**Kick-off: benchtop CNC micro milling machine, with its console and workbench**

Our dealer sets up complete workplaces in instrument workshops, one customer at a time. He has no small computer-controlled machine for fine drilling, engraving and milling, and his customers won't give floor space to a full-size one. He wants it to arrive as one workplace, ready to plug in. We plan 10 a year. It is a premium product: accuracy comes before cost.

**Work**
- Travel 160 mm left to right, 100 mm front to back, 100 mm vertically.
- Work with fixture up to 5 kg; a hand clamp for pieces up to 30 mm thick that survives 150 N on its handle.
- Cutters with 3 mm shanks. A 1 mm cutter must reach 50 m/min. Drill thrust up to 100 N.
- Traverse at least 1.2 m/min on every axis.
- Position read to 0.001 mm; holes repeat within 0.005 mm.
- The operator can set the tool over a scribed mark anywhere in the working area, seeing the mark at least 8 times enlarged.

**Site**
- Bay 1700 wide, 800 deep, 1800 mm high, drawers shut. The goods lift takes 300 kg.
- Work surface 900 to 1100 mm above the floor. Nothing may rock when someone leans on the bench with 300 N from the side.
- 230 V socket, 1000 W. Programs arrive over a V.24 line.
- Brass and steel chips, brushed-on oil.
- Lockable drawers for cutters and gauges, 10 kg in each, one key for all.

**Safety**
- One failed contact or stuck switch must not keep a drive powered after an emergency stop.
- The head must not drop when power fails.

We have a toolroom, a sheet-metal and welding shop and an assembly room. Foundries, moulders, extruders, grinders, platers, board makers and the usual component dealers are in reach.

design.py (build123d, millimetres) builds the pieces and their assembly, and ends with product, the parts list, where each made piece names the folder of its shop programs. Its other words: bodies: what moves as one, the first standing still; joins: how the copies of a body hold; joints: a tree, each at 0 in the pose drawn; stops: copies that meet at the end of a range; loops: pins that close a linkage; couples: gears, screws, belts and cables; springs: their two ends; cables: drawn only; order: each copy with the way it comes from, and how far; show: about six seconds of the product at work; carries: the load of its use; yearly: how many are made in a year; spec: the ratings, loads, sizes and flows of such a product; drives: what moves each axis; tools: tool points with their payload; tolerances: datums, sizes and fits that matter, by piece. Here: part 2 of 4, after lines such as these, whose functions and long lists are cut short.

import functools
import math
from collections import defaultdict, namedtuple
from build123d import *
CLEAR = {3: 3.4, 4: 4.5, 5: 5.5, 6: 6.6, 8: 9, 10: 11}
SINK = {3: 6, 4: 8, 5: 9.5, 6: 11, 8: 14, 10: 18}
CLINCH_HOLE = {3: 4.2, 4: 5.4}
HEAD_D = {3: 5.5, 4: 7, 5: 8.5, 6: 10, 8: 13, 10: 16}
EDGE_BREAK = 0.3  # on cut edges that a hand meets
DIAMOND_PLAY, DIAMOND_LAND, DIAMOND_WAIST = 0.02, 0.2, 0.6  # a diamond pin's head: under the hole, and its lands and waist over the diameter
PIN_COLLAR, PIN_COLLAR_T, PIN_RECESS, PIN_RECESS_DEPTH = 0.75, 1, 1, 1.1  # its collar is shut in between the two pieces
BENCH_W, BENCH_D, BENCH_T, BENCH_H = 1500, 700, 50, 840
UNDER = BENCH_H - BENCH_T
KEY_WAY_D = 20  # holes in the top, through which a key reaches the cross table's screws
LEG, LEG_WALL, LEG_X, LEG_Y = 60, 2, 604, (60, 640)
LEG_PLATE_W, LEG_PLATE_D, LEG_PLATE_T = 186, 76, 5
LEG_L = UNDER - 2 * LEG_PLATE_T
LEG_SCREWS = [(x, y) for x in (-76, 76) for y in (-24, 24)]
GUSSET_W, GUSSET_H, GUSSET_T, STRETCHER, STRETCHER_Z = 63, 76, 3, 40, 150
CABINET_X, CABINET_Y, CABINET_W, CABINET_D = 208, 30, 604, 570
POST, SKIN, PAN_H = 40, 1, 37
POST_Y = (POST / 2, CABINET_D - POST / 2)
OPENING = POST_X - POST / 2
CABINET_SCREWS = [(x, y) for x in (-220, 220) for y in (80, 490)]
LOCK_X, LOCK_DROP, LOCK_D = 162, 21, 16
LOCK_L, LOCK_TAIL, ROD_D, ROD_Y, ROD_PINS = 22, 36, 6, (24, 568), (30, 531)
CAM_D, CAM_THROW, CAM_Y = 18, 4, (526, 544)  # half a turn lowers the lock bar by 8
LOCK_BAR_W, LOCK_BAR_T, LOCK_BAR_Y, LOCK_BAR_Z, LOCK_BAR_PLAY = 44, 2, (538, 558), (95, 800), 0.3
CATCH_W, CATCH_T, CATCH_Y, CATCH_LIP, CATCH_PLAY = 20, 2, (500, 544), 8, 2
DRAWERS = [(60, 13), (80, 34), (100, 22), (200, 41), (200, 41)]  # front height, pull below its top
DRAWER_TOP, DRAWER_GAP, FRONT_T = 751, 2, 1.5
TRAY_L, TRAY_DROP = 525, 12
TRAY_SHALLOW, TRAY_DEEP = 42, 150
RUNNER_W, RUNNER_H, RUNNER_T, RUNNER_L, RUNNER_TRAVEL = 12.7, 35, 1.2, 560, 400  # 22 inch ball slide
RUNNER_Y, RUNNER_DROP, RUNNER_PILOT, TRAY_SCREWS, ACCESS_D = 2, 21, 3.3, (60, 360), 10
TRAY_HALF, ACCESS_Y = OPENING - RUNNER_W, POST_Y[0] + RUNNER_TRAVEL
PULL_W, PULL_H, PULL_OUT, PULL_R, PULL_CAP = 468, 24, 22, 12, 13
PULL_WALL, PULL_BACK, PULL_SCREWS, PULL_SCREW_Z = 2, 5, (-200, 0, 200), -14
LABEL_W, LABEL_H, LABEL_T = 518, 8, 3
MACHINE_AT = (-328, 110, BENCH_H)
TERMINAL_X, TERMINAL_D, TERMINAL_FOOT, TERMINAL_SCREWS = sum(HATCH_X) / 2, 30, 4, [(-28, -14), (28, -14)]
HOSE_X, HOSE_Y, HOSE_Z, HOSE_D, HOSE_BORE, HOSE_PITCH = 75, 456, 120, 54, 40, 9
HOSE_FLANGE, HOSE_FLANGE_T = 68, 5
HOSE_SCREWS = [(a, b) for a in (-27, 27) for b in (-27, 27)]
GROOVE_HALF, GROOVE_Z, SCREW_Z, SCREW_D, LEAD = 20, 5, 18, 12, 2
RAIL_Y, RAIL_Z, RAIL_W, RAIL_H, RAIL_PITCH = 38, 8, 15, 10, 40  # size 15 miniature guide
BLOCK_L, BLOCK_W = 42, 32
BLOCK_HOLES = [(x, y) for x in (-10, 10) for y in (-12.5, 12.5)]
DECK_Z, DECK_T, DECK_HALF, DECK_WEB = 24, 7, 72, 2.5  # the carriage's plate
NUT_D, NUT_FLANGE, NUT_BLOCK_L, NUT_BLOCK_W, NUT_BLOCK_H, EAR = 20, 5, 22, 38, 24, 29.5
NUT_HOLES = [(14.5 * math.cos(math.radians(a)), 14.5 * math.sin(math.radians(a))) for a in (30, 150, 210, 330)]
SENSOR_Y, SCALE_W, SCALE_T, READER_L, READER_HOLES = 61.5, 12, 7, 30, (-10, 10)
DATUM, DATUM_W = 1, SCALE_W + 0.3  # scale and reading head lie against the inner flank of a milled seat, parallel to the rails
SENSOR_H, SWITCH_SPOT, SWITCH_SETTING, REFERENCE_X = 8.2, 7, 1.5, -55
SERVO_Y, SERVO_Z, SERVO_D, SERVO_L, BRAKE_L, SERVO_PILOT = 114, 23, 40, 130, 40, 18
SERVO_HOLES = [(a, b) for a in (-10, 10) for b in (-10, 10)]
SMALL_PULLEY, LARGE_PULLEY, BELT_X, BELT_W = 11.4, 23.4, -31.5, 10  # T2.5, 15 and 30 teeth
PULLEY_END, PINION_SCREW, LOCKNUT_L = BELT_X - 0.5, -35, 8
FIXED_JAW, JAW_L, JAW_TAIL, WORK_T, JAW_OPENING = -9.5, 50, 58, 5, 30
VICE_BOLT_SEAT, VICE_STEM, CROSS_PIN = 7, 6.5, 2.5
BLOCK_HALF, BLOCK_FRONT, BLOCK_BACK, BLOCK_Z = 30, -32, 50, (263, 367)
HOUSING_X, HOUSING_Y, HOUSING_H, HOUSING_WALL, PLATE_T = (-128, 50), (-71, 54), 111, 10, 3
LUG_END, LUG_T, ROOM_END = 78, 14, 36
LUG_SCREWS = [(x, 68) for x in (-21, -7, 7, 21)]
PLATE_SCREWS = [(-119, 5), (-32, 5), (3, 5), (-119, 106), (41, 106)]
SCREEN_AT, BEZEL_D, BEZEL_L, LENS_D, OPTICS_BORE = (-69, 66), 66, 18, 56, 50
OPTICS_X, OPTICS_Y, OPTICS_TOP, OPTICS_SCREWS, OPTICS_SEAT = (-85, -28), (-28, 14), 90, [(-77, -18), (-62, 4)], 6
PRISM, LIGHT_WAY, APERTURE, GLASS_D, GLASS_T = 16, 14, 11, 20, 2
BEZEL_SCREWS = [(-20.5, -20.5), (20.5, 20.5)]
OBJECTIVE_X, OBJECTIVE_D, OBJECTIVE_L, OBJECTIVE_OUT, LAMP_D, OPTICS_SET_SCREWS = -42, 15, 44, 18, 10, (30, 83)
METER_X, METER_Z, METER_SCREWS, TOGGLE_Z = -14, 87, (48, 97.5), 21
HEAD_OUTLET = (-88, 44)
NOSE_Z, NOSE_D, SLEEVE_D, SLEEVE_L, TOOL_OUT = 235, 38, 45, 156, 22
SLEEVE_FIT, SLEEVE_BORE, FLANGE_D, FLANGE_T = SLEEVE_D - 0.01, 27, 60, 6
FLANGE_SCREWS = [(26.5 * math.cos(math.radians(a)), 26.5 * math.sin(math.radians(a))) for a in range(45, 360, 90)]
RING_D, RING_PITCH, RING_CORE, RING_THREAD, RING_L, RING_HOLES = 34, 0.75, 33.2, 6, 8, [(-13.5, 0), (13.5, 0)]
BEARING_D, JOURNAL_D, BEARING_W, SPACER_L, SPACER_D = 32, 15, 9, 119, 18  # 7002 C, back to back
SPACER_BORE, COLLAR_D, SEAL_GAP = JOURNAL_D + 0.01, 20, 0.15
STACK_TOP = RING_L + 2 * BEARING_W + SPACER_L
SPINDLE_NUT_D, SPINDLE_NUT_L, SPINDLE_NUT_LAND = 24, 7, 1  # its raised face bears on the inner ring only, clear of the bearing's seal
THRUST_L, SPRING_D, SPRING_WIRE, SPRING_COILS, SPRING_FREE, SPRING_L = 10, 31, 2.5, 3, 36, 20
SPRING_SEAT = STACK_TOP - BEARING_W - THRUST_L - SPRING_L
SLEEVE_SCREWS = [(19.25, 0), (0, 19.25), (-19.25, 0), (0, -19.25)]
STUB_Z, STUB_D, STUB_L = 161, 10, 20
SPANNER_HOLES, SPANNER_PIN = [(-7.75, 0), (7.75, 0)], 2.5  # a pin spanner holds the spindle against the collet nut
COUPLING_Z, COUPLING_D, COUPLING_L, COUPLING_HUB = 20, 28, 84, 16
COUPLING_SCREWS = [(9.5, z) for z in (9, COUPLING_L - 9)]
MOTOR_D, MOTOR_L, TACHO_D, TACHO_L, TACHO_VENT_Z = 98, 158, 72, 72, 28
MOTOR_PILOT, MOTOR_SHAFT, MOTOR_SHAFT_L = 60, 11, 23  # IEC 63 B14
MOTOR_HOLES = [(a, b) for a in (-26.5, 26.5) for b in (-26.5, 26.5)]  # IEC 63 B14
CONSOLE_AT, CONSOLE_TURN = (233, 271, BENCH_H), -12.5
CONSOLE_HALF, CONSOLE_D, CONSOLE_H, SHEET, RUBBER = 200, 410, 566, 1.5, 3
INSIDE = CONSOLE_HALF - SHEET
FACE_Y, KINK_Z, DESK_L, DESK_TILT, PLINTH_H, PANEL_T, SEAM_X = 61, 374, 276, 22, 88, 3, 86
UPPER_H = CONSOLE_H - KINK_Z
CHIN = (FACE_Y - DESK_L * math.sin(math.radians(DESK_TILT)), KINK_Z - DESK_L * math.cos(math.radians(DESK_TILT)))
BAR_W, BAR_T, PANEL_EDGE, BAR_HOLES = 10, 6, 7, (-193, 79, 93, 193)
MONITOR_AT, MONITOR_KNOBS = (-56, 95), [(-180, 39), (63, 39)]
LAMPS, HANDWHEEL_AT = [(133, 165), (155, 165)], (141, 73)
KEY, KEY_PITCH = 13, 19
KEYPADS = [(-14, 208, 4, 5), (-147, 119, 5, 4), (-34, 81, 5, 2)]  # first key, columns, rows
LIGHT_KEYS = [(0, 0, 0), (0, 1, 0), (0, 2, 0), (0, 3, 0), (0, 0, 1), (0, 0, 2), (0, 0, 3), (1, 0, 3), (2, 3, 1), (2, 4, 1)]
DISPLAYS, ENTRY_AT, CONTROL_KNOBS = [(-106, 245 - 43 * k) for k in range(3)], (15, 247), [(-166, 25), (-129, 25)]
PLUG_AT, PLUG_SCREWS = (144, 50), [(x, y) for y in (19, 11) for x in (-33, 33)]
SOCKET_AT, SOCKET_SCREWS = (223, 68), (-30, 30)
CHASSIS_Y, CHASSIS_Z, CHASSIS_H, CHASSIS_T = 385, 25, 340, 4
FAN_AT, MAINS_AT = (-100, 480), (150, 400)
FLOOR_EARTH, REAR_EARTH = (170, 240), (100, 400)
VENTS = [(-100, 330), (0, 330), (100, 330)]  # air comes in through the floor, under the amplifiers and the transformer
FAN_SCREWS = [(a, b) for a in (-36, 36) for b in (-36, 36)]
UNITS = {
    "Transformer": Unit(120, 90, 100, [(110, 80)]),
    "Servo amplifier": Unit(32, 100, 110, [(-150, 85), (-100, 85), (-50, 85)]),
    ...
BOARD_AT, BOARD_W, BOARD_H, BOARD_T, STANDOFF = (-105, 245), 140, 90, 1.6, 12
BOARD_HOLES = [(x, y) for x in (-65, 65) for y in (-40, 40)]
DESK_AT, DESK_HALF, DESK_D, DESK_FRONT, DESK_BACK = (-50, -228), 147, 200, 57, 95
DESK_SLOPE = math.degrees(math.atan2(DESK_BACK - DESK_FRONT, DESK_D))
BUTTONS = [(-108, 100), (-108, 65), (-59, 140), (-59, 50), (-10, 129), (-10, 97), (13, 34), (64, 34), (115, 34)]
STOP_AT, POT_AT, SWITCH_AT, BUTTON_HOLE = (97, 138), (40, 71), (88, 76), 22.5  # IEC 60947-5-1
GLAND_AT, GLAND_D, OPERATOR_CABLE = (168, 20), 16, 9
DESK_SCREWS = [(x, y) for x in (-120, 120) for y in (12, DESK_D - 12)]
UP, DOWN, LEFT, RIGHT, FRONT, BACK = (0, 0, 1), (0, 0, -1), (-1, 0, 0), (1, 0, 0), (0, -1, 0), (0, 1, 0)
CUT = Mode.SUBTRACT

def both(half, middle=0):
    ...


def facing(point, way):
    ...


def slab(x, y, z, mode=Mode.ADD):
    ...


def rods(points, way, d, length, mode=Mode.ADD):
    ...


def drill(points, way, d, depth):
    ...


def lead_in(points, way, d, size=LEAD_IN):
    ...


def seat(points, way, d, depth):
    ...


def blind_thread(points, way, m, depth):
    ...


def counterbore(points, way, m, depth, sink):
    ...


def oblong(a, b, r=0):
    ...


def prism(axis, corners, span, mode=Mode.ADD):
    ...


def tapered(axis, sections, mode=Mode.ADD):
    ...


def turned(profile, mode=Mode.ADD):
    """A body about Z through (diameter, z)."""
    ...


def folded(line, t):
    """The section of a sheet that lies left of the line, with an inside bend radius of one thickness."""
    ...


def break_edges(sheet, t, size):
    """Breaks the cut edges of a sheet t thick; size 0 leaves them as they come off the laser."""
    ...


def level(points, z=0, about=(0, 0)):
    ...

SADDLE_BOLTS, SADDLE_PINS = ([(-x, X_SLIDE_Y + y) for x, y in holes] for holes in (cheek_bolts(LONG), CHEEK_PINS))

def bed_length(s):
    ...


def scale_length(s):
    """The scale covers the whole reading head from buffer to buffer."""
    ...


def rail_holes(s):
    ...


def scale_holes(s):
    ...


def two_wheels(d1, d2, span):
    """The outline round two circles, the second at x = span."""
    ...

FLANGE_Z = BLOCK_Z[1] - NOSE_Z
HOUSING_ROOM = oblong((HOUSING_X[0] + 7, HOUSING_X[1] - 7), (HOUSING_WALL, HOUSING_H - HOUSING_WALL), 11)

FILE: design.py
def make_spindle_sleeve():
    step, d, thread = BLOCK_Z[0] - NOSE_Z, SLEEVE_FIT, RING_THREAD + 0.5
    outside = [
        (NOSE_D - 1, 0), (NOSE_D, 0.5), (NOSE_D, step), (d - 2, step), (d, step + 1), (d, FLANGE_Z), (FLANGE_D, FLANGE_Z), (FLANGE_D, FLANGE_Z + FLANGE_T),
        (d, FLANGE_Z + FLANGE_T), (d, SLEEVE_L - 0.5), (d - 1, SLEEVE_L),
    ]
    inside = [
        (BEARING_D + 1, SLEEVE_L), (BEARING_D, SLEEVE_L - 0.5), (BEARING_D, SPRING_SEAT), (SLEEVE_BORE, SPRING_SEAT), (SLEEVE_BORE, RING_L + BEARING_W),
        (BEARING_D, RING_L + BEARING_W), (BEARING_D, RING_L + 0.6), (RING_CORE, RING_L), (RING_CORE, thread), (RING_D, thread), (RING_D, 0),
    ]
    with BuildPart() as sleeve:
        turned(outside + inside)
        drill(level(FLANGE_SCREWS, FLANGE_Z), UP, CLEAR[4], FLANGE_T)
        blind_thread(level(SLEEVE_SCREWS, SLEEVE_L), DOWN, 3, 10)
    return sleeve.part


def make_nose_ring():  # clamps the lower bearing's outer ring, and makes a gap seal on the shaft's collar
    bore, spigot = COLLAR_D + 2 * SEAL_GAP, BEARING_D - 0.2
    with BuildPart() as nose:
        turned([(bore, 0), (RING_D, 0), (RING_D, RING_THREAD), (spigot, RING_THREAD), (spigot, RING_L), (SLEEVE_BORE, RING_L), (SLEEVE_BORE, RING_L - 1), (bore, RING_L - 1)])
        drill(level(RING_HOLES), UP, SPANNER_PIN, 3)
    return nose.part


def make_spindle_shaft():  # ER8 seat, DIN 6499; balanced to G2.5 with its spacer and locknut
    end, thread, stub = STUB_Z + STUB_L, STACK_TOP + 9, STUB_D - 0.01
    with BuildPart() as shaft:
        turned([
            (8, -10), (9, -10), (10, -9.5), (10, -1), (COLLAR_D - 1, -1), (COLLAR_D, -0.5), (COLLAR_D, RING_L), (JOURNAL_D, RING_L), (JOURNAL_D, thread - 1), (JOURNAL_D - 2, thread),
            (JOURNAL_D - 2, STUB_Z), (stub, STUB_Z), (stub, end - 0.5), (STUB_D - 1, end), (0, end), (0, 12), (5.2, 12), (5.2, 0),
        ])
        drill(level(SPANNER_HOLES, -1), UP, SPANNER_PIN, 3)
    return shaft.part


def make_inner_spacer():  # its ground bore centres it on the shaft
    return ring(SPACER_BORE, SPACER_D, SPACER_L)


def make_outer_spacer():  # slides in the sleeve, and lays the spring's force evenly on the upper bearing
    return ring(SLEEVE_BORE, BEARING_D - 0.05, THRUST_L)


def make_preload_spring():
    return ring(SPRING_D - 2 * SPRING_WIRE, SPRING_D, SPRING_L)


def make_spindle_cap():  # a dust cover with a gap seal, clear of the floating bearing
    bore, spigot = JOURNAL_D - 2 + 2 * SEAL_GAP, BEARING_D - 0.05
    with BuildPart() as cap:
        turned([(SLEEVE_BORE, -3), (spigot - 0.8, -3), (spigot, -2.6), (spigot, 0), (SLEEVE_D - 0.5, 0), (SLEEVE_D - 0.5, 4), (bore, 4), (bore, 0), (SLEEVE_BORE, 0)])
        drill(level(SLEEVE_SCREWS), UP, CLEAR[3], 4)
    return cap.part


def make_head_housing():
    with BuildPart() as housing:
        prism("Y", oblong(HOUSING_X, (0, HOUSING_H)), HOUSING_Y)
        slab(both(BLOCK_HALF), (HOUSING_Y[1], LUG_END), (0, LUG_T))
        prism("Y", HOUSING_ROOM, (HOUSING_Y[0], ROOM_END), CUT)
        seat([(0, 0, 0)], UP, SLEEVE_D, 20)
        counterbore(level(OPTICS_SCREWS), UP, 4, HOUSING_WALL, HOUSING_WALL - OPTICS_SEAT)
        drill([(OBJECTIVE_X, 0, 0)], UP, 20, HOUSING_WALL)
        drill([(HEAD_OUTLET[0], HOUSING_Y[1], HEAD_OUTLET[1])], FRONT, 8, HOUSING_Y[1] - ROOM_END)
        drill(level(LUG_SCREWS), UP, CLEAR[6], LUG_T)
        seat([(0, 0, HOUSING_H)], DOWN, MOTOR_PILOT, 20)
        drill(level(MOTOR_HOLES), UP, 10, HOUSING_WALL)
        drill(level(MOTOR_HOLES, HOUSING_H), DOWN, CLEAR[5], HOUSING_WALL)
        blind_thread([(x, HOUSING_Y[0], z) for x, z in PLATE_SCREWS], BACK, 3, 7)
    return housing.part


def make_head_plate():
    with BuildPart() as plate:
        prism("Z", oblong(HOUSING_X, (0, HOUSING_H), 1), (0, PLATE_T))
        drill([(*SCREEN_AT, 0)], UP, OPTICS_BORE, PLATE_T)
        drill(level(PLATE_SCREWS) + level(BEZEL_SCREWS, 0, SCREEN_AT) + [(METER_X, z, 0) for z in METER_SCREWS], UP, CLEAR[3], PLATE_T)
        prism("Z", oblong(both(13.2, METER_X), both(6.2, METER_Z), 2), (0, PLATE_T), CUT)
        drill([(METER_X, TOGGLE_Z, 0)], UP, 6.2, PLATE_T)
    return plate.part


def make_optics_body():
    x, z = SCREEN_AT
    with BuildPart() as body:
        prism("Y", oblong(OPTICS_X, (HOUSING_WALL, OPTICS_TOP), 3), OPTICS_Y)
        slab(OPTICS_X, (-PRISM / 2, OPTICS_Y[1]), both(PRISM / 2 + 0.05, z), CUT)
        drill([(x, OPTICS_Y[0], z)], BACK, LIGHT_WAY, -OPTICS_Y[0])
        drill([(x, OPTICS_Y[0], z)], BACK, GLASS_D, GLASS_T)
        seat([(OBJECTIVE_X, 0, HOUSING_WALL)], UP, OBJECTIVE_D, z - HOUSING_WALL)
        drill([(OBJECTIVE_X, 0, OPTICS_TOP)], DOWN, LAMP_D, OPTICS_TOP - z)  # the lamp shines down through prism and objective
        drill([(OBJECTIVE_X, OPTICS_Y[0], height) for height in OPTICS_SET_SCREWS], BACK, 4, -OPTICS_Y[0])
        blind_thread(level(OPTICS_SCREWS, HOUSING_WALL), UP, 4, 12)
    return body.part


def make_bezel():
    with BuildPart() as bezel:
        turned([(OPTICS_BORE, 0), (BEZEL_D, 0), (BEZEL_D, BEZEL_L - 2), (BEZEL_D - 4, BEZEL_L), (LENS_D + 0.2, BEZEL_L), (LENS_D + 0.2, BEZEL_L - 4), (OPTICS_BORE, BEZEL_L - 4)])
        blind_thread(level(BEZEL_SCREWS), UP, 3, 8)
    return bezel.part


# Console and operator box

MACHINE = Pos(MACHINE_AT)
CONSOLE = Pos(CONSOLE_AT) * Rot(0, 0, CONSOLE_TURN)
HOSE_START = MACHINE * Pos(HOSE_X + HOSE_FLANGE_T, HOSE_Y, HOSE_Z)
HOSE_BEND = (-CONSOLE_HALF - HOSE_FLANGE_T - (CONSOLE.inverse() * HOSE_START).position.X) / math.sin(math.radians(-CONSOLE_TURN))


def along_hose(share):
    return Pos(0, -HOSE_BEND, 0) * Rot(0, 0, share * CONSOLE_TURN) * Pos(0, HOSE_BEND, 0)


HOSE_END_Y = (CONSOLE.inverse() * HOSE_START * along_hose(1)).position.Y


def console_side(at, d, screws, screw_d, edge):
    with BuildPart() as side:
        prism("Z", [(0, RUBBER), (CONSOLE_D, RUBBER), (CONSOLE_D, CONSOLE_H), (FACE_Y, CONSOLE_H), (FACE_Y, KINK_Z), CHIN, (0, PLINTH_H)], (0, SHEET))
        break_edges(side, SHEET, edge)
        drill([(*at, 0)], UP, d, SHEET)
        drill(level(screws, 0, at), UP, screw_d, SHEET)
    return side.part


def make_console_left(edge=EDGE_BREAK):
    return console_side((HOSE_END_Y, HOSE_Z), HOSE_BORE, HOSE_SCREWS, CLINCH_HOLE[4], edge)


def make_console_right(edge=EDGE_BREAK):
    return console_side(SOCKET_AT, 20, [(x, 0) for x in SOCKET_SCREWS], CLEAR[4], edge)


def grilles(places, z=0):
    with BuildSketch(Plane.XY.offset(z), mode=Mode.PRIVATE) as sketch:
        with Locations(*places), GridLocations(0, 9, 1, 7):
            SlotOverall(56, 5)
    extrude(sketch.sketch, SHEET, mode=CUT)


def make_console_floor(edge=EDGE_BREAK):
    lip = Vector(CHIN) + (Vector(0, PLINTH_H) - Vector(CHIN)).normalized()
    with BuildPart() as floor:
        prism("X", folded([(lip.X, lip.Y), (0, PLINTH_H), (0, RUBBER), (CONSOLE_D, RUBBER)], SHEET), both(INSIDE))
        grilles(VENTS, RUBBER)
        break_edges(floor, SHEET, edge)
        prism("Y", oblong(both(26, PLUG_AT[0]), both(7, PLUG_AT[1]), 1), (0, SHEET), CUT)
        drill([(PLUG_AT[0] + x, 0, PLUG_AT[1] + z) for x, z in PLUG_SCREWS], BACK, CLEAR[3], SHEET)
        drill([(*FLOOR_EARTH, RUBBER)], UP, CLEAR[4], SHEET)
    return floor.part


def make_console_roof():
    with BuildPart() as roof:
        slab(both(INSIDE), (FACE_Y, CONSOLE_D), (0, SHEET))
    return roof.part


def make_panel_rail():
    with BuildPart() as rail:
        slab(both(INSIDE), both(BAR_W / 2), (-BAR_T, 0))
        drill([(x, 0, 0) for x in BAR_HOLES], DOWN, 4, BAR_T)
    return rail.part


def panel_holes(columns, height):
    return [(x, y) for x in columns for y in (PANEL_EDGE, height - PANEL_EDGE)]


def make_lamp_panel():
    with BuildPart() as panel:
        prism("Z", oblong((SEAM_X + 0.3, CONSOLE_HALF), (0.8, UPPER_H), 1), (0, PANEL_T))
        drill(level(panel_holes(BAR_HOLES[2:], UPPER_H)), UP, CLEAR[4], PANEL_T)
        drill(level(LAMPS), UP, 8.2, PANEL_T)
    return panel.part


def make_handwheel_panel():
    with BuildPart() as panel:
        prism("Z", oblong((SEAM_X + 0.3, CONSOLE_HALF), (0, DESK_L - 0.8), 1), (0, PANEL_T))
        drill(level(panel_holes(BAR_HOLES[2:], DESK_L)), UP, CLEAR[4], PANEL_T)
        drill([(*HANDWHEEL_AT, 0)], UP, BUTTON_HOLE, PANEL_T)
    return panel.part


def make_rear_panel(edge=EDGE_BREAK):
    with BuildPart() as panel:
        prism("Z", oblong(both(CONSOLE_HALF), (0, CONSOLE_H - RUBBER), 1), (0, SHEET))
        grilles([FAN_AT])
        break_edges(panel, SHEET, edge)
        drill(level(panel_holes(BAR_HOLES, CONSOLE_H - RUBBER)) + level(FAN_SCREWS, 0, FAN_AT), UP, CLEAR[4], SHEET)
        drill([(*REAR_EARTH, 0)], UP, CLEAR[4], SHEET)
        prism("Z", oblong(both(14, MAINS_AT[0]), both(24, MAINS_AT[1]), 1), (0, SHEET), CUT)
        drill([(x, MAINS_AT[1], 0) for x in both(20, MAINS_AT[0])], UP, CLINCH_HOLE[3], SHEET)
    return panel.part


def unit_holes(unit):
    return [(x, y) for x in (both(unit.w / 2 - 12) if unit.w > 100 else (0,)) for y in both(unit.h / 2 + 7)]


def make_mounting_plate():
    with BuildPart() as plate:
        prism("Z", oblong(both(INSIDE - 0.5), (0, CHASSIS_H), 2), (0, CHASSIS_T))
        drill(level(panel_holes(BAR_HOLES[::3], CHASSIS_H)), UP, CLEAR[4], CHASSIS_T)
        drill([p for unit in UNITS.values() for at in unit.places for p in level(unit_holes(unit), 0, at)], UP, 4, CHASSIS_T)
        drill(level(BOARD_HOLES, 0, BOARD_AT), UP, 4.2, CHASSIS_T)
    return plate.part


def make_stop_board():
    with BuildPart() as board:
        slab(both(BOARD_W / 2), both(BOARD_H / 2), (0, BOARD_T))
        drill(level(BOARD_HOLES), UP, 3.2, BOARD_T)
    return board.part


DESK_TOP = Pos(0, 0, DESK_FRONT) * Rot(DESK_SLOPE, 0, 0)


def make_operator_cover(edge=EDGE_BREAK):
    low = RUBBER + SHEET
    with BuildPart() as cover:
        prism("X", folded([(DESK_D - 20, low), (DESK_D, low), (DESK_D, DESK_BACK), (0, DESK_FRONT), (0, low), (20, low)], SHEET), both(DESK_HALF - SHEET - 0.2))
        for x in both(DESK_HALF):
            slab(both(2 * SHEET + 0.5, x), (0, DESK_D), (0, low + 3 * SHEET), CUT)
        break_edges(cover, SHEET, edge)
        drill(level(DESK_SCREWS, low), UP, CLINCH_HOLE[3], SHEET)
        with Locations(DESK_TOP):
            drill(level(BUTTONS + [STOP_AT]), DOWN, BUTTON_HOLE, SHEET)
            drill(level([POT_AT, SWITCH_AT]), DOWN, 6.2, SHEET)
    return cover.part


def make_operator_tray(edge=EDGE_BREAK):
    with BuildPart() as tray:
        prism("Y", folded([(-DESK_HALF, DESK_BACK), (-DESK_HALF, RUBBER), (DESK_HALF, RUBBER), (DESK_HALF, DESK_BACK)], SHEET), (0, DESK_D))
        prism("X", [(0, DESK_FRONT), (DESK_D, DESK_BACK), (0, DESK_BACK)], both(DESK_HALF), CUT)
        break_edges(tray, SHEET, edge)
        drill(level(DESK_SCREWS, RUBBER), UP, CLEAR[3], SHEET)
        drill([(DESK_HALF, *GLAND_AT)], LEFT, GLAND_D + 0.2, SHEET)
    return tray.part


# Bench

DRAWER_TOPS = [DRAWER_TOP - sum(height for height, _ in DRAWERS[:k]) for k in range(len(DRAWERS))]
TRAY_DEPTHS = [TRAY_DEEP if height > TRAY_DEEP else TRAY_SHALLOW for height, _ in DRAWERS]
LOCK_Z = UNDER - LOCK_DROP
LOCK_WAY = oblong(both(LOCK_BAR_W / 2 + LOCK_BAR_PLAY, LOCK_X), (LOCK_BAR_Y[0] - LOCK_BAR_PLAY, LOCK_BAR_Y[1] + LOCK_BAR_PLAY))
LOCK_POCKET = oblong(both(LOCK_BAR_W / 2 + 10, CABINET_X + LOCK_X), both(20, CABINET_Y + sum(LOCK_BAR_Y) / 2), 11)
LOCK_POCKET_DEPTH = LOCK_BAR_Z[1] - UNDER + 2


def make_bench_top():
    screws = [p for x in both(LEG_X) for y in LEG_Y for p in level(LEG_SCREWS, 0, (x, y))] + level(CABINET_SCREWS, 0, (CABINET_X, CABINET_Y))
    with BuildPart() as top:
        prism("Z", oblong(both(BENCH_W / 2), (0, BENCH_D), 3), (0, BENCH_T))
        drill(screws, UP, 4, 32)
        drill(level(SADDLE_BOLTS, 0, MACHINE_AT), UP, KEY_WAY_D, BENCH_T)
        prism("Z", LOCK_POCKET, (0, LOCK_POCKET_DEPTH), CUT)
    return top.part


def square_tube(size, length):
    with BuildPart() as tube:
        prism("Z", oblong(both(size / 2), both(size / 2), 2 * LEG_WALL), (0, length))
        prism("Z", oblong(both(size / 2 - LEG_WALL), both(size / 2 - LEG_WALL), LEG_WALL), (0, length), CUT)
    return tube.part


def make_leg():
    return square_tube(LEG, LEG_L)


def make_stretcher():
    return square_tube(STRETCHER, LEG_Y[1] - LEG_Y[0] - LEG)


def post_holes():
    return [(POST / 2, 0, top - TRAY_DROP - RUNNER_DROP) for top in DRAWER_TOPS]


def make_cabinet_post():
    with BuildPart() as post:
        add(square_tube(POST, UNDER))
        drill(post_holes(), LEFT, RUNNER_PILOT, LEG_WALL)
    return post.part


def make_leg_plate():
    with BuildPart() as plate:
        prism("Z", oblong(both(LEG_PLATE_W / 2), both(LEG_PLATE_D / 2), 3), (0, LEG_PLATE_T))
        drill(level(LEG_SCREWS), UP, CLEAR[6], LEG_PLATE_T)
        lead_in(level(LEG_SCREWS), UP, CLEAR[6], 2.7)
        drill([(0, 0, 0)], UP, 10, LEG_PLATE_T)  # vents the leg
    return plate.part


def make_foot_plate():
    with BuildPart() as plate:
        prism("Z", oblong(both(LEG_PLATE_D / 2), both(LEG_PLATE_D / 2), 6), (0, LEG_PLATE_T))
    return plate.part


def make_gusset():
    with BuildPart() as gusset:
        prism("Z", [(0, 0), (0, -GUSSET_H), (2, -GUSSET_H), (GUSSET_W, GUSSET_W - 2 - GUSSET_H), (GUSSET_W, 0)], both(GUSSET_T / 2))
    return gusset.part


def make_cabinet_side(edge=EDGE_BREAK):
    with BuildPart() as side:
        slab((2 * LEG_WALL, CABINET_D), (0, UNDER), (0, SKIN))
        break_edges(side, SKIN, edge)
    return side.part


def make_cabinet_back(edge=EDGE_BREAK):
    with BuildPart() as back:
        slab(both(CABINET_W / 2), (0, UNDER), (0, SKIN))
        break_edges(back, SKIN, edge)
    return back.part


def cabinet_pan(height):
    prism("X", folded([(CABINET_D - 5, -height), (CABINET_D - 5, 0), (0, 0), (0, -height)], SHEET), both(OPENING))
    prism("Z", LOCK_WAY, (-SHEET, 0), CUT)  # guides the lock bar


def make_cabinet_top():
    with BuildPart() as pan:
        cabinet_pan(PAN_H)
        drill(level(CABINET_SCREWS), DOWN, CLEAR[6], SHEET)
        drill([(LOCK_X, 0, -LOCK_DROP)], BACK, LOCK_D + 0.2, SHEET)
        drill([(LOCK_X, 0, -LOCK_DROP)], BACK, ROD_D + 0.3, CABINET_D)
    return pan.part


PLINTH_TOP = DRAWER_TOP - sum(height for height, _ in DRAWERS)


def make_cabinet_plinth(edge=EDGE_BREAK):
    with BuildPart() as pan:
        cabinet_pan(PLINTH_TOP)
        break_edges(pan, SHEET, edge)
    return pan.part


def drawer_tray(depth):
    back = FRONT_T + TRAY_L
    with BuildPart() as tray:
        prism("Y", folded([(-TRAY_HALF, 0), (-TRAY_HALF, -depth), (TRAY_HALF, -depth), (TRAY_HALF, 0)], SKIN), (FRONT_T, back))
        prism("X", folded([(back, -depth), (back + 3 * SKIN, -depth), (back + 3 * SKIN, -4)], SKIN), both(TRAY_HALF - 3 * SKIN))
        drill([(-TRAY_HALF, y, -RUNNER_DROP) for y in TRAY_SCREWS], RIGHT, CLEAR[4], 2 * TRAY_HALF)
        drill([(-TRAY_HALF, ACCESS_Y, -RUNNER_DROP)], RIGHT, ACCESS_D, 2 * TRAY_HALF)
    return tray.part


def make_shallow_tray():
    return drawer_tray(TRAY_SHALLOW)


def make_deep_tray():
    return drawer_tray(TRAY_DEEP)


def drawer_front(height, drop, edge):
    with BuildPart() as front:
        prism("Z", oblong(both(OPENING - DRAWER_GAP), (DRAWER_GAP - height, 0), 1), (0, FRONT_T))
        break_edges(front, FRONT_T, edge)
        drill([(x, PULL_SCREW_Z - drop, 0) for x in PULL_SCREWS], UP, CLEAR[3], FRONT_T)
    return front.part


def make_drawer_front_60(edge=EDGE_BREAK):
    return drawer_front(*DRAWERS[0], edge)


def make_drawer_front_80(edge=EDGE_BREAK):
    return drawer_front(*DRAWERS[1], edge)


def make_drawer_front_100(edge=EDGE_BREAK):
    return drawer_front(*DRAWERS[2], edge)


def make_drawer_front_200(edge=EDGE_BREAK):
    return drawer_front(*DRAWERS[3], edge)


def make_lock_catch():
    with BuildPart() as catch:
        prism("X", folded([(CATCH_Y[0], -CATCH_T), (CATCH_Y[1], -CATCH_T), (CATCH_Y[1], CATCH_LIP)], CATCH_T), both(CATCH_W / 2))
    return catch.part


def make_lock_bar():  # each drawer's catch reaches through a window; lowered, the bar stands before all five lips
    half, (web, edge) = LOCK_BAR_W / 2, LOCK_BAR_Y
    floors = [top - TRAY_DROP - depth for top, depth in zip(DRAWER_TOPS, TRAY_DEPTHS)]
    windows = [oblong(both(CATCH_W / 2 + CATCH_PLAY), (z - CATCH_T - CATCH_PLAY, z + CATCH_LIP + CATCH_PLAY), 1) for z in floors]
    yoke = oblong(both(CAM_D / 2 + CAM_THROW + 0.5), both(CAM_D / 2 + 0.1, LOCK_Z + CAM_THROW), 3)
    with BuildPart() as bar:
        prism("Z", folded([(-half, edge), (-half, web), (half, web), (half, edge)], LOCK_BAR_T), LOCK_BAR_Z)
        for opening in (*windows, yoke):
            prism("Y", opening, (web, web + LOCK_BAR_T), CUT)
    return bar.part


def make_lock_rod():
    with BuildPart() as rod:
        rods([(0, 0, -ROD_Y[0])], DOWN, ROD_D, ROD_Y[1] - ROD_Y[0])
        drill([(0, -ROD_D / 2, -y) for y in ROD_PINS], BACK, CROSS_PIN, ROD_D)
    return rod.part


def make_lock_cam():
    with BuildPart() as cam:
        rods([(0, CAM_THROW, -CAM_Y[0])], DOWN, CAM_D, CAM_Y[1] - CAM_Y[0])
        drill([(0, 0, -CAM_Y[0])], DOWN, ROD_D + 0.1, CAM_Y[1] - CAM_Y[0])
        drill([(0, CAM_THROW - CAM_D / 2, -ROD_PINS[1])], BACK, CROSS_PIN, CAM_D)
    return cam.part


def make_drawer_pull():  # a hood, open below, with 15 x 22 of room for the fingers
    lip = PULL_WALL - PULL_OUT
    section = [(0, -PULL_H), (0, 0), (-PULL_OUT, 0, PULL_R), (-PULL_OUT, -PULL_H), (lip, -PULL_H), (lip, -PULL_WALL, PULL_R - PULL_WALL), (-PULL_BACK, -PULL_WALL), (-PULL_BACK, -PULL_H)]
    with BuildPart() as pull:
        prism("X", section, both(PULL_W / 2))
        drill([(x, 0, PULL_SCREW_Z) for x in PULL_SCREWS], FRONT, 3, PULL_BACK)
    return pull.part


def make_label_strip():
    with BuildPart() as strip:
        slab(both(LABEL_W / 2), (-LABEL_T, 0), (-LABEL_H, 0))
    return strip.part


# Bought parts: balls, ball tracks, belt teeth, windings, contacts and terminals are left out


def ring(bore, d, length):
    with BuildPart() as part:
        turned([(bore, 0), (d, 0), (d, length), (bore, length)])
    return part.part


def hexagon(af):
    return [(af / math.sqrt(3) * math.cos(k * math.pi / 3), af / math.sqrt(3) * math.sin(k * math.pi / 3)) for k in range(6)]


def shank(m, length):
    return [(0, -length), (0.76 * m, -length), (m, 0.12 * m - length), (m, 0)]


def make_cap_screw(m, length):
    with BuildPart() as screw:
        turned([*shank(m, length), (HEAD_D[m], 0), (HEAD_D[m], 0.9 * m), (0.9 * HEAD_D[m], m), (0, m)])
        prism("Z", hexagon(0.8 * m), (0.45 * m, m), CUT)
    return screw.part


def make_button_screw(m, length):
    with BuildPart() as screw:
        turned([*shank(m, length), (1.9 * m, 0), (1.9 * m, 0.08 * m), (1.5 * m, 0.36 * m), (0.8 * m, 0.55 * m), (0, 0.55 * m)])
        prism("Z", hexagon(0.63 * m), (0.22 * m, m), CUT)
    return screw.part


def make_set_screw(m, length):
    with BuildPart() as screw:
        turned([*shank(m, length), (0, 0)])
        prism("Z", hexagon(m / 2), (-m / 2, 0), CUT)
    return screw.part


def make_wood_screw():
    with BuildPart() as screw:
        turned([(0, -35), (0.5, -35), (6, -27.8), (6, -3), (12, 0), (0, 0)])
    return screw.part


def make_pan_screw(d, length):
    with BuildPart() as screw:
        turned([(0, -length), (0.19 * d, -length), (d, 0.8 * d - length), (d, 0), (1.9 * d, 0), (1.9 * d, 0.48 * d), (1.3 * d, 0.82 * d), (0, 0.82 * d)])
    return screw.part

def make_nut(m, af, height):
    with BuildPart() as nut:
        prism("Z", hexagon(af), (0, height))
        drill([(0, 0, 0)], UP, m, height)
    return nut.part


def make_pin(d, length):
    with BuildPart() as pin:
        turned([(0, 0), (0.8 * d, 0), (d, d / 10), (d, length - d / 10), (0.8 * d, length), (0, length)])
    return pin.part


def make_diamond_pin(d, length, pressed, oversize=0):
    """A round shank, a collar, and a head that bears only on two lands, across x; length and pressed are those of the dowel beside it."""
    head, land, waist = d - DIAMOND_PLAY, DIAMOND_LAND * d / 2, DIAMOND_WAIST * d / 2
    stem, collar, low = d + oversize, d + 2 * PIN_COLLAR, pressed - PIN_RECESS_DEPTH
    tip, high = low - (pressed - 2), low + PIN_COLLAR_T
    half = [(-land, d / 2), (-waist, 0), (-land, -d / 2)]
    with BuildPart() as pin:
        turned([(0, high), (head, high), (head, length - d / 10), (0.8 * d, length), (0, length)])
        prism("Z", half + [(-x, -y) for x, y in half], (high, length), Mode.INTERSECT)
        turned([(0, tip), (0.8 * d, tip), (stem, tip + d / 10), (stem, low), (collar, low), (collar, high), (0, high)])
    return pin.part


def make_round(*profile):
    with BuildPart() as part:
        turned([(0, profile[0][1]), *profile, (0, profile[-1][1])])
    return part.part


def make_block(w, h, t, r=0):
    with BuildPart() as part:
        prism("Z", oblong(both(w / 2), both(h / 2), r), (0, t))
    return part.part


def rail_section(play=0):
    half = RAIL_W / 2 + play
    side = [(half, 0), (half, 5.5), (half - 1, 6.5), (half, 7.5), (half, RAIL_H + play)]
    return side + [(-y, z) for y, z in side[::-1]]


def make_rail(s):
    with BuildPart() as rail:
        prism("X", rail_section(), both(s.rail / 2))
        counterbore([(x, 0, RAIL_H) for x in rail_holes(s)], DOWN, 3, RAIL_H, 4.5)
    return rail.part


def make_guide_block():
    with BuildPart() as block:
        slab(both(BLOCK_L / 2), both(BLOCK_W / 2), (4, DECK_Z - RAIL_Z))
        prism("X", rail_section(0.03), both(BLOCK_L), CUT)
        drill(level(BLOCK_HOLES, DECK_Z - RAIL_Z), DOWN, 3, 4)
    return block.part


def make_ball_screw(s):
    length, end, journal = bed_length(s), PULLEY_END - LOCKNUT_L - 1, 6.005  # k5
    with BuildPart() as screw:
        turned([(0, end), (7, end), (8, end + 0.5), (8, 0), (SCREW_D, 0), (SCREW_D, length - 4), (9, length - 4), (9, length), (journal, length), (journal, length + 6), (5, length + 6.5), (0, length + 6.5)])
        slab(both(0.99), (2.8, 5), (-27, -19), CUT)  # keyway 2 P9
    return screw.part


def make_ball_nut():
    with BuildPart() as nut:
        turned([(SCREW_D + 0.06, -NUT_FLANGE), (37, -NUT_FLANGE), (37, 0), (NUT_D - 0.02, 0), (NUT_D - 0.02, 23), (SCREW_D + 0.06, 23)])
        slab(both(20), both(12), (-NUT_FLANGE, 23), Mode.INTERSECT)
        drill(level(NUT_HOLES), DOWN, CLEAR[4], NUT_FLANGE)
    return nut.part


def make_screw_pulley():
    with BuildPart() as pulley:
        turned([(8, PULLEY_END), (LARGE_PULLEY, PULLEY_END), (LARGE_PULLEY, PULLEY_END + BELT_W + 1), (12, PULLEY_END + BELT_W + 1), (12, -14), (8, -14)])
        slab(both(1), (0, 5), (PULLEY_END, -14), CUT)
    return pulley.part


def make_servo_pulley():
    a, b = BELT_X - 0.5, BELT_X + BELT_W + 0.5
    with BuildPart() as pulley:
        turned([(6, PINION_SCREW - 3), (15, PINION_SCREW - 3), (15, a), (SMALL_PULLEY, a), (SMALL_PULLEY, b), (15, b), (15, b + 1), (6, b + 1)])
        drill([(0, 8, PINION_SCREW)], FRONT, 3, 8)
    return pulley.part


def make_belt(d1, d2, span, width, t):
    with BuildPart() as belt:
        extrude(two_wheels(d1 + 2 * t, d2 + 2 * t, span), width, dir=UP)
        extrude(two_wheels(d1, d2, span), width, dir=UP, mode=CUT)
    return belt.part


def make_servo(length):
    d = SERVO_D
    with BuildPart() as servo:
        turned([
            (6.06, -3), (SERVO_PILOT - 0.04, -3), (SERVO_PILOT - 0.04, 0), (d, 0), (d, 84), (d - 1, 85), (d, 86), (d, length - 1), (d - 2, length),
            (13, length), (12, length + 9), (7, length + 12), (5, length + 26), (0, length + 26), (0, 80), (6.06, 80), (6.06, 73), (23, 73), (23, 11), (6.06, 11),
        ])
        drill(level(SERVO_HOLES), UP, 3, 10)
    return servo.part


def make_servo_rotor():
    with BuildPart() as rotor:
        turned([(0, PINION_SCREW - 3), (6, PINION_SCREW - 3), (6, 11.05), (22, 11.05), (22, 72.95), (6, 72.95), (6, 79), (0, 79)])
        slab(both(3), (2.5, 3), both(4, PINION_SCREW), CUT)
    return rotor.part


def make_scale(s):
    with BuildPart() as scale_bar:
        slab(both(scale_length(s) / 2), both(SCALE_W / 2), (-SCALE_T, 0))
        drill([(x, 0, 0) for x, _ in scale_holes(s)], DOWN, 3, 5)
    return scale_bar.part


def make_reading_head():
    with BuildPart() as head:
        slab(both(READER_L / 2), both(SCALE_W / 2), (-DATUM, SENSOR_H))
        counterbore([(x, 0, SENSOR_H) for x in READER_HOLES], DOWN, 3, SENSOR_H + DATUM, SENSOR_H - 5)
    return head.part


def make_proximity_switch():
    with BuildPart() as switch:
        slab(both(10), both(4), (0, SENSOR_H))
        for d, z in ((CLEAR[3], 0), (SINK[3], 5)):
            with BuildSketch(Plane.XY.offset(z)):
                SlotCenterToCenter(2 * SWITCH_SETTING, d)
            extrude(amount=SENSOR_H, mode=CUT)
        drill([(SWITCH_SPOT, 0, SENSOR_H)], DOWN, 3, 0.2)
    return switch.part


def make_grommet(hole, bore, wall):
    with BuildPart() as grommet:
        turned([(bore, -wall), (hole - 1, -wall), (hole + 0.1, 1.5 - wall), (hole + 0.4, 0), (hole + 2, 0), (hole + 2, 1.5), (bore, 1.5)])
    return grommet.part


def make_lock_housing():
    with BuildPart() as housing:
        turned([(10.06, -LOCK_L), (LOCK_D, -LOCK_L), (LOCK_D, 0), (20, 0), (19, 3), (10.06, 3)])
    return housing.part


def make_lock_plug():
    with BuildPart() as plug:
        turned([(0, 3), (10, 3), (10, -LOCK_L - 0.1), (14, -LOCK_L - 0.1), (14, -LOCK_TAIL), (ROD_D + 0.1, -LOCK_TAIL), (ROD_D + 0.1, -ROD_Y[0]), (0, -ROD_Y[0])])
        slab(both(0.6), both(3), (-7, 3), CUT)
        drill([(0, -7, -ROD_PINS[0])], BACK, CROSS_PIN, 14)
    return plug.part


def make_runner():
    """The cabinet's member of a ball slide: x from the post toward the drawer, y as in the cabinet."""
    half, length = RUNNER_H / 2, (RUNNER_Y, RUNNER_Y + RUNNER_L)
    with BuildPart() as runner:
        slab((0, 10), length, both(half))
        slab((RUNNER_T, 10 - RUNNER_T), (length[0], length[1] - 3), both(half - RUNNER_T), CUT)
        slab((10 - RUNNER_T, 10), length, both(12), CUT)
        for z in both(10):
            slab((RUNNER_T, 4.9), (RUNNER_Y, RUNNER_Y + 4), both(4, z))  # out-stops
        drill([(0, y, 0) for y in POST_Y], RIGHT, CLEAR[4], RUNNER_T)
    return runner.part


def make_runner_rail():
    """The drawer's member, with the two rows of balls as its edges."""
    length, lug = (RUNNER_Y, RUNNER_Y + RUNNER_L - 3), RUNNER_Y + 4 + RUNNER_TRAVEL
    with BuildPart() as rail:
        slab((5, 9.95 - RUNNER_T), length, both(RUNNER_H / 2 - RUNNER_T - 0.05))
        slab((5, RUNNER_W), length, both(11.5))
        for z in both(10):
            slab((RUNNER_T + 0.1, 5), (lug, lug + 4), both(4, z))
        drill([(0, y, 0) for y in TRAY_SCREWS], RIGHT, 4, RUNNER_W)
        drill([(0, ACCESS_Y, 0)], RIGHT, ACCESS_D, RUNNER_W)
    return rail.part


def make_pull_cap():
    with BuildPart() as cap:
        prism("X", [(0, -PULL_H), (0, 0.5), (-PULL_OUT - 0.5, 0.5, PULL_R), (-PULL_OUT - 0.5, -PULL_H)], both(PULL_CAP / 2))
    return cap.part


def make_coupling():
    d, hub = COUPLING_D, COUPLING_HUB
    half = [(d, 0), (d, hub), (d - 6, hub), (d - 6, hub + 2), (d, hub + 2), (d, hub + 6), (d - 10, hub + 6)]  # hub, disc pack and the spacer's flange
    with BuildPart() as coupling:
        turned([(0, 0), *half, *[(across, COUPLING_L - z) for across, z in half[::-1]], (0, COUPLING_L)])
        seat([(0, 0, 0)], UP, STUB_D, hub + 1)
        seat([(0, 0, COUPLING_L)], DOWN, MOTOR_SHAFT, hub + 1)
        for z in (0, COUPLING_L):
            slab((0, d), both(0.5), both(hub, z), CUT)
        counterbore([(x, -d / 2, z) for x, z in COUPLING_SCREWS], BACK, 3, d / 2, d / 2 - 5)
        drill([(x, 0, z) for x, z in COUPLING_SCREWS], BACK, 3, d / 2)
    return coupling.part


def make_cable_gland():
    with BuildPart() as gland:
        turned([(OPERATOR_CABLE, -8), (GLAND_D, -8), (GLAND_D, 0), (19, 0), (19, 13), (14, 17), (OPERATOR_CABLE, 17)])
    return gland.part


def make_spindle_locknut():
    with BuildPart() as nut:
        turned([(JOURNAL_D, 0), (COLLAR_D, 0), (COLLAR_D, SPINDLE_NUT_LAND), (SPINDLE_NUT_D, SPINDLE_NUT_LAND), (SPINDLE_NUT_D, SPINDLE_NUT_L), (JOURNAL_D, SPINDLE_NUT_L)])
    return nut.part


def make_collet():
    with BuildPart() as collet:
        turned([(2.98, -13.5), (6, -13.5), (8, -11.5), (8, -10), (5.2, 0), (2.98, 0)])
        with Locations((0, 0, -8)), PolarLocations(3, 4):
            Box(4, 0.3, 11, mode=CUT)
    return collet.part


def make_collet_nut():
    with BuildPart() as nut:
        turned([(6, -13.5), (10, -13.5), (12, -12), (12, -4), (10, -4), (10, -11), (8, -11), (8, -11.5)])
    return nut.part


def make_spindle_motor():
    r = MOTOR_D / 2
    with BuildPart() as motor:
        turned([
            (MOTOR_SHAFT + 0.06, -2.5), (MOTOR_PILOT - 0.04, -2.5), (MOTOR_PILOT - 0.04, 0), (MOTOR_D - 8, 0), (MOTOR_D, 7), (MOTOR_D, 29), (MOTOR_D - 2, 30), (MOTOR_D, 31),
            (MOTOR_D, 123), (MOTOR_D - 3, 125), (MOTOR_D - 3, MOTOR_L, 4), (0, MOTOR_L), (0, 150), (MOTOR_SHAFT + 0.06, 150), (MOTOR_SHAFT + 0.06, 111), (42, 111), (42, 39), (MOTOR_SHAFT + 0.06, 39),
        ])
        prism("Y", oblong((-50, 45), (37, 125), 7), (-74, -25))  # terminal box
        corners = [(x, -76, z) for x in (-45, 40) for z in both(40, 81)]
        rods(corners, BACK, 12, 22)
        drill(corners, BACK, 6.5, 5)
        prism("Y", oblong((-38, 34), (44, 86), 6), (-74, -72.5), CUT)
        prism("Y", oblong((-36.5, 32.5), (45.5, 84.5), 5), (-75, -72.5))  # rating plate
        rods([(-18, -75, 65)], FRONT, 4, 1.5)  # its rivet
        drill([(45, -56, z) for z in (80, 102)], LEFT, 16, 1.5)  # knock-outs
        rods([(44, -56, 55)], RIGHT, 18, 14)
        rods([(44, -56, 55)], RIGHT, 15, 24)
        for way in (FRONT, BACK):
            rods([(0, way[1] * (r - 6), 141)], way, 21, 10)  # brush caps
        slab(both(7), (-r - 4, -r - 2.5), both(1, 141), CUT)
        for angle in (*range(-26, 27, 13), *range(64, 117, 13), *range(154, 207, 13), *range(244, 297, 13)):
            with Locations(Rot(0, 0, angle)):
                slab(both(2.5), (-r - 1, -r + 6), (6, 18), CUT)
        for angle in (45, 225):  # tie bolts in their notches
            with Locations(Rot(0, 0, angle)):
                drill([(0, -r + 4, MOTOR_L)], DOWN, 15, 30)
                rods([(0, -r + 6, MOTOR_L - 30)], UP, 8, 4)
        drill(level(MOTOR_HOLES), UP, 5, 10)
    return motor.part


def make_tacho():
    with BuildPart() as tacho:
        turned([(0, 0), (TACHO_D, 0), (TACHO_D, TACHO_L, 5), (0, TACHO_L)])
        for angle in range(0, 360, 30):
            with Locations(Rot(0, 0, angle)):
                drill([(0, -TACHO_D / 2, TACHO_VENT_Z)], BACK, 7, 4)
        rods([(0, -TACHO_D / 2 + 2, 14)], FRONT, 10, 6)
    return tacho.part


def make_objective():
    neck = OBJECTIVE_D - 0.02
    with BuildPart() as barrel:
        turned([(APERTURE, -OBJECTIVE_OUT), (14, -OBJECTIVE_OUT), (19, 3 - OBJECTIVE_OUT), (19, 0), (neck, 0), (neck, OBJECTIVE_L), (APERTURE, OBJECTIVE_L)])
    return barrel.part


def make_lens():
    with BuildPart() as lens:
        with BuildSketch(Plane.XZ):
            with BuildLine():
                Line((0, 9), (0, -5))
                TangentArc((0, -5), (OPTICS_BORE / 2 - 1, 0), tangent=(1, 0))
                Polyline((OPTICS_BORE / 2 - 1, 0), (LENS_D / 2, 0), (LENS_D / 2, 3))
                TangentArc((0, 9), (LENS_D / 2, 3), tangent=(1, 0))
            make_face()
        revolve(axis=Axis.Z)
    return lens.part


def make_meter():
    with BuildPart() as meter:
        slab(both(15), (METER_SCREWS[0] - 4, METER_SCREWS[1] + 2.5), (-10, 0))
        prism("Z", oblong(both(13), both(6, METER_Z), 2), (0, PLATE_T + 0.5))
        drill([(0, z, 0) for z in METER_SCREWS], DOWN, 3, 7)
    return meter.part


def make_terminal_block():
    with BuildPart() as block:
        slab(both(36), both(24), (0, TERMINAL_D))
        counterbore(level(TERMINAL_SCREWS, TERMINAL_D), DOWN, 4, TERMINAL_D, TERMINAL_D - TERMINAL_FOOT)
    return block.part


def make_hose():
    ribs = round(HOSE_BEND * math.radians(-CONSOLE_TURN) / HOSE_PITCH)
    root = HOSE_D - 7
    waves = [((k + step) / ribs, d) for k in range(1, ribs - 1) for step, d in ((0.1, root), (0.3, HOSE_D), (0.7, HOSE_D), (0.9, root))]
    hoop = lambda share, d: Wire.make_circle(d / 2, Plane(along_hose(share) * Plane.YZ.location))
    with BuildPart() as hose:
        add(Solid.make_loft([hoop(*row) for row in [(0, root), *waves, (1, root)]], ruled=True), clean=False)
        add(Solid.make_loft([hoop(k / 4, HOSE_BORE + 3) for k in (-0.1, 1, 2, 3, 4.1)], ruled=True), clean=False, mode=CUT)
    return hose.part


def make_hose_flange():
    with BuildPart() as flange:
        prism("Z", oblong(both(HOSE_FLANGE / 2), both(HOSE_FLANGE / 2), 7), (0, HOSE_FLANGE_T))
        rods([(0, 0, 0)], UP, HOSE_D + 2, HOSE_FLANGE_T + 8)
        drill([(0, 0, 0)], UP, HOSE_BORE, HOSE_FLANGE_T)
        drill([(0, 0, HOSE_FLANGE_T)], UP, HOSE_D - 6.95, 8)
        drill(level(HOSE_SCREWS), UP, CLEAR[4], HOSE_FLANGE_T)
    return flange.part


def make_monitor():
    x, y = MONITOR_AT
    with BuildPart() as monitor:
        slab((-CONSOLE_HALF, SEAM_X - 0.3), (0.8, UPPER_H), (0, PANEL_T))
        slab(both(120, x), both(78, y), (-240, 0))
        prism("Z", oblong(both(110, x), both(87, y), 5), (1, PANEL_T), CUT)  # seam round the bezel
        prism("Z", oblong(both(108, x), both(85, y), 3), (1, PANEL_T + 5))
        tapered("Z", [(-8, oblong(both(91, x), both(69, y), 16)), (PANEL_T + 5, oblong(both(96, x), both(74, y), 18))], CUT)
        drill(level(panel_holes(BAR_HOLES[:2], UPPER_H)), UP, CLEAR[4], PANEL_T)
    return monitor.part


def make_screen():
    with BuildPart() as screen:
        prism("Z", oblong(both(90.5), both(68.5), 16), (0, 15))
        with Locations(Pos(0, 0, 14 - 600) * Rot(90, 0, 0)):
            Sphere(600, mode=Mode.INTERSECT)
    return screen.part


def key_places(light):
    return [(x + i * KEY_PITCH, y - j * KEY_PITCH) for pad, (x, y, columns, rows) in enumerate(KEYPADS) for i in range(columns) for j in range(rows) if ((pad, i, j) in LIGHT_KEYS) == light]


def make_control():
    with BuildPart() as control:
        slab((-CONSOLE_HALF, SEAM_X - 0.3), (0, DESK_L - 0.8), (0, PANEL_T))
        slab((-185, 70), (22, DESK_L - 18), (-130, 0))
        with Locations(*level(key_places(light=False), PANEL_T + 1.5)):
            Box(KEY, KEY, 3)
        with Locations(*level(DISPLAYS, PANEL_T)):
            Box(115, 28, 4, mode=CUT)
        with Locations((*ENTRY_AT, PANEL_T)):
            Box(78, 20, 4, mode=CUT)
        drill(level(panel_holes(BAR_HOLES[:2], DESK_L)), UP, CLEAR[4], PANEL_T)
    return control.part


def make_handwheel_body():
    with BuildPart() as body:
        turned([(0, -30), (22, -30), (22, 0), (70, 0), (70, 6), (68, 8), (63, 8), (63, 3), (6.06, 3), (6.06, -15), (0, -15)])
        slab(both(5), (-40, -34), (0, 3))  # index
    return body.part


def make_handwheel():
    with BuildPart() as wheel:
        turned([(0, -15), (6, -15), (6, 3.5), (62, 3.5), (62, 9), (50, 12), (46, 20, 2), (0, 20)])
        prism("Z", oblong(both(20), both(5), 4), (20, 26))
        with Locations((0, 0, 10.5)), PolarLocations(28.5, 20):
            Box(4, 0.6, 3, mode=CUT)
    return wheel.part


def make_unit(name):
    unit = UNITS[name]
    with BuildPart() as part:
        slab(both(unit.w / 2), both(unit.h / 2 + 13), (0, 2))
        prism("Z", oblong(both(unit.w / 2), both(unit.h / 2), 3), (2, unit.d))
        drill(level(unit_holes(unit)), UP, CLEAR[4], 2)
    return part.part


def make_fan():
    with BuildPart() as fan:
        prism("Z", oblong(both(40), both(40), 4), (0, 25))
        drill([(0, 0, 0)], UP, 76, 25)
        rods([(0, 0, 2)], UP, 32, 23)
        with Locations((0, 0, 23.5)), PolarLocations(26, 4):
            Box(26, 4, 3)
        drill(level(FAN_SCREWS), UP, 4, 10)
    return fan.part


def make_mains_inlet():
    with BuildPart() as inlet:
        prism("Z", oblong(both(25), both(28), 3), (0, 3))
        slab(both(13.5), both(23.5), (-30, 0))
        slab(both(12), (-20, -3), (-14, 3), CUT)
        slab(both(9), (8, 20), (3, 7))
        drill([(x, 0, 0) for x in both(20)], UP, CLEAR[3], 3)
    return inlet.part


def make_panel_socket():
    with BuildPart() as socket:
        prism("Z", oblong(both(39), (-9, 24), 3), (-SHEET - 5, -SHEET))
        slab(both(25), both(6), (-12, 2))
        slab(both(23), both(4), (-6, 2), CUT)
        drill(level(PLUG_SCREWS, -SHEET), DOWN, 3, 5)
    return socket.part


def make_plug():
    with BuildPart() as plug:
        prism("Z", oblong(both(30), both(10), 2), (2, 28))
        slab(both(23), both(4), (-5, 2))
        drill([(0, 0, 28)], DOWN, 12, 2)
    return plug.part


def make_data_socket():
    with BuildPart() as socket:
        prism("Y", [(-40, 0), (40, 0), (40, 22, 8), (-40, 22, 8)], both(32))
        drill([(x, 0, 0) for x in SOCKET_SCREWS], UP, 4, 9)
    return socket.part


def make_clinch_nut(m, d, height):
    with BuildPart() as nut:
        turned([(m, -0.9), (CLINCH_HOLE[m], -0.9), (CLINCH_HOLE[m], 0), (d, 0), (d, height), (m, height)])
    return nut.part


def make_workpiece():
    with BuildPart() as work:
        slab(both(WORK_T / 2), both(16), (0, 25))
        slab(both(1), both(16), (20.5, 25), CUT)
    return work.part


def make_speed_knob():
    with BuildPart() as knob:
        turned([(4, 4), (17, 4), (17, 7), (15, 8), (14, 28), (0, 28), (0, 18.5), (4, 18.5)])
        drill([(0, 8, 13)], FRONT, 3, 8)
    return knob.part


# Where each copy sits, on which body, and the order in which they go together
# Set screws, the nose ring and the screws in the slides and the head get thread-locking compound, which is not listed as a join

PLACES, BODIES, JOINS = defaultdict(list), defaultdict(list), []
JOINTS, STOPS, LOOPS, COUPLES, DRIVES, CABLES, ORDER = [], [], [], [], [], [], []
ALONG_X, UPRIGHT = Plane.YZ.location, Plane.XZ.location


def point(frame, p):
    return [round(v, 3) for v in (frame * Pos(p)).position]


def heading(frame, way):
    return [round(v, 6) for v in (frame * Pos(way)).position - frame.position]


class Station:
    """Steps of assembly in one frame; aside() starts a group that is built apart."""

    def __init__(self, frame, body="frame", steps=ORDER):
        self.frame, self.body, self.steps = frame, body, steps

    def at(self, place=Pos(), body=None):
        return Station(self.frame * place, body or self.body, self.steps)

    def aside(self, place=Pos(), body=None):
        return Station(self.frame * place, body or self.body, [])

    def copy(self, piece, place=Pos(), body=None):
        PLACES[piece].append(self.frame * place)
        name = f"{piece}-{len(PLACES[piece])}"
        BODIES[body or self.body].append(name)
        return name

    def step(self, names, way=None, travel=0, **more):
        self.steps.append({"put": names, **({"from": heading(self.frame, way), "travel": travel} if way else {}), **more})
        return names

    def put(self, piece, place=Pos(), way=None, travel=0, body=None, join=None):
        name = self.step([self.copy(piece, place, body)], way, travel)[0]
        if join:
            JOINS.extend([name, other, join[0]] for other in join[1:])
        return name

    def screws(self, piece, points, way, travel=None, body=None, join=None):
        """Copies that point along way and come in from there."""
        names = self.step([self.copy(piece, facing(p, way), body) for p in points], way, travel or 60)
        if join:
            JOINS.extend([name, join[1], join[0]] for name in names)
        return names

    def locators(self, size, points, way, into):
        """A dowel and a diamond pin, whose lands stand across the line between them and leave their distance free."""
        places = [Plane(p, Vector(points[1]) - Vector(points[0]), way).location for p in points]
        names = self.step([self.copy(f"{kind} {size}", place) for kind, place in zip(("Dowel", "Diamond pin"), places)], way, 60)
        JOINS.extend([name, into, "press"] for name in names)

    def by_way_of(self, *moves):
        """The last step's way in, from its place outward."""
        self.steps[-1] = {"put": self.steps[-1]["put"], "path": [heading(self.frame, move) for move in moves]}

    def bearing(self, size, place, way, travel, inner, outer):
        """inner, outer: the body that carries that ring."""
        return self.step([self.copy(f"Bearing {size} inner", place, inner), self.copy(f"Bearing {size} outer", place, outer)], way, travel)

    def take(self, name, group, way=None, travel=0):
        self.steps.append({"group": name, "steps": group.steps})
        self.step([f"@{name}"], way, travel)

    def joint(self, name, kind, moves, at, axis, **more):
        JOINTS.append({"name": name, "type": kind, "on": self.body, "moves": moves, "at": point(self.frame, at), "axis": heading(self.frame, axis), **more})

    def via(self, *stops):
        """Points of a cable; a stop is a point, or a point and a direction."""
        return [[self.body, point(self.frame, s[0]), heading(self.frame, Vector(s[1]).normalized())] if len(s) == 2 else [self.body, point(self.frame, s)] for s in stops]


def earth_stud(station, at, wall, screw="Button screw M4x8", way_in=None):
    """The toothed washer bites through the paint."""
    station.screws(screw, [(*at, 0)], DOWN)
    for piece, z in (("Toothed washer M4", 0), ("Earth lug", 0.5), ("Nut M4", 1.5)):
        station.put(piece, Pos(*at, wall + z), UP, 40)
        if way_in:
            station.by_way_of(*way_in)
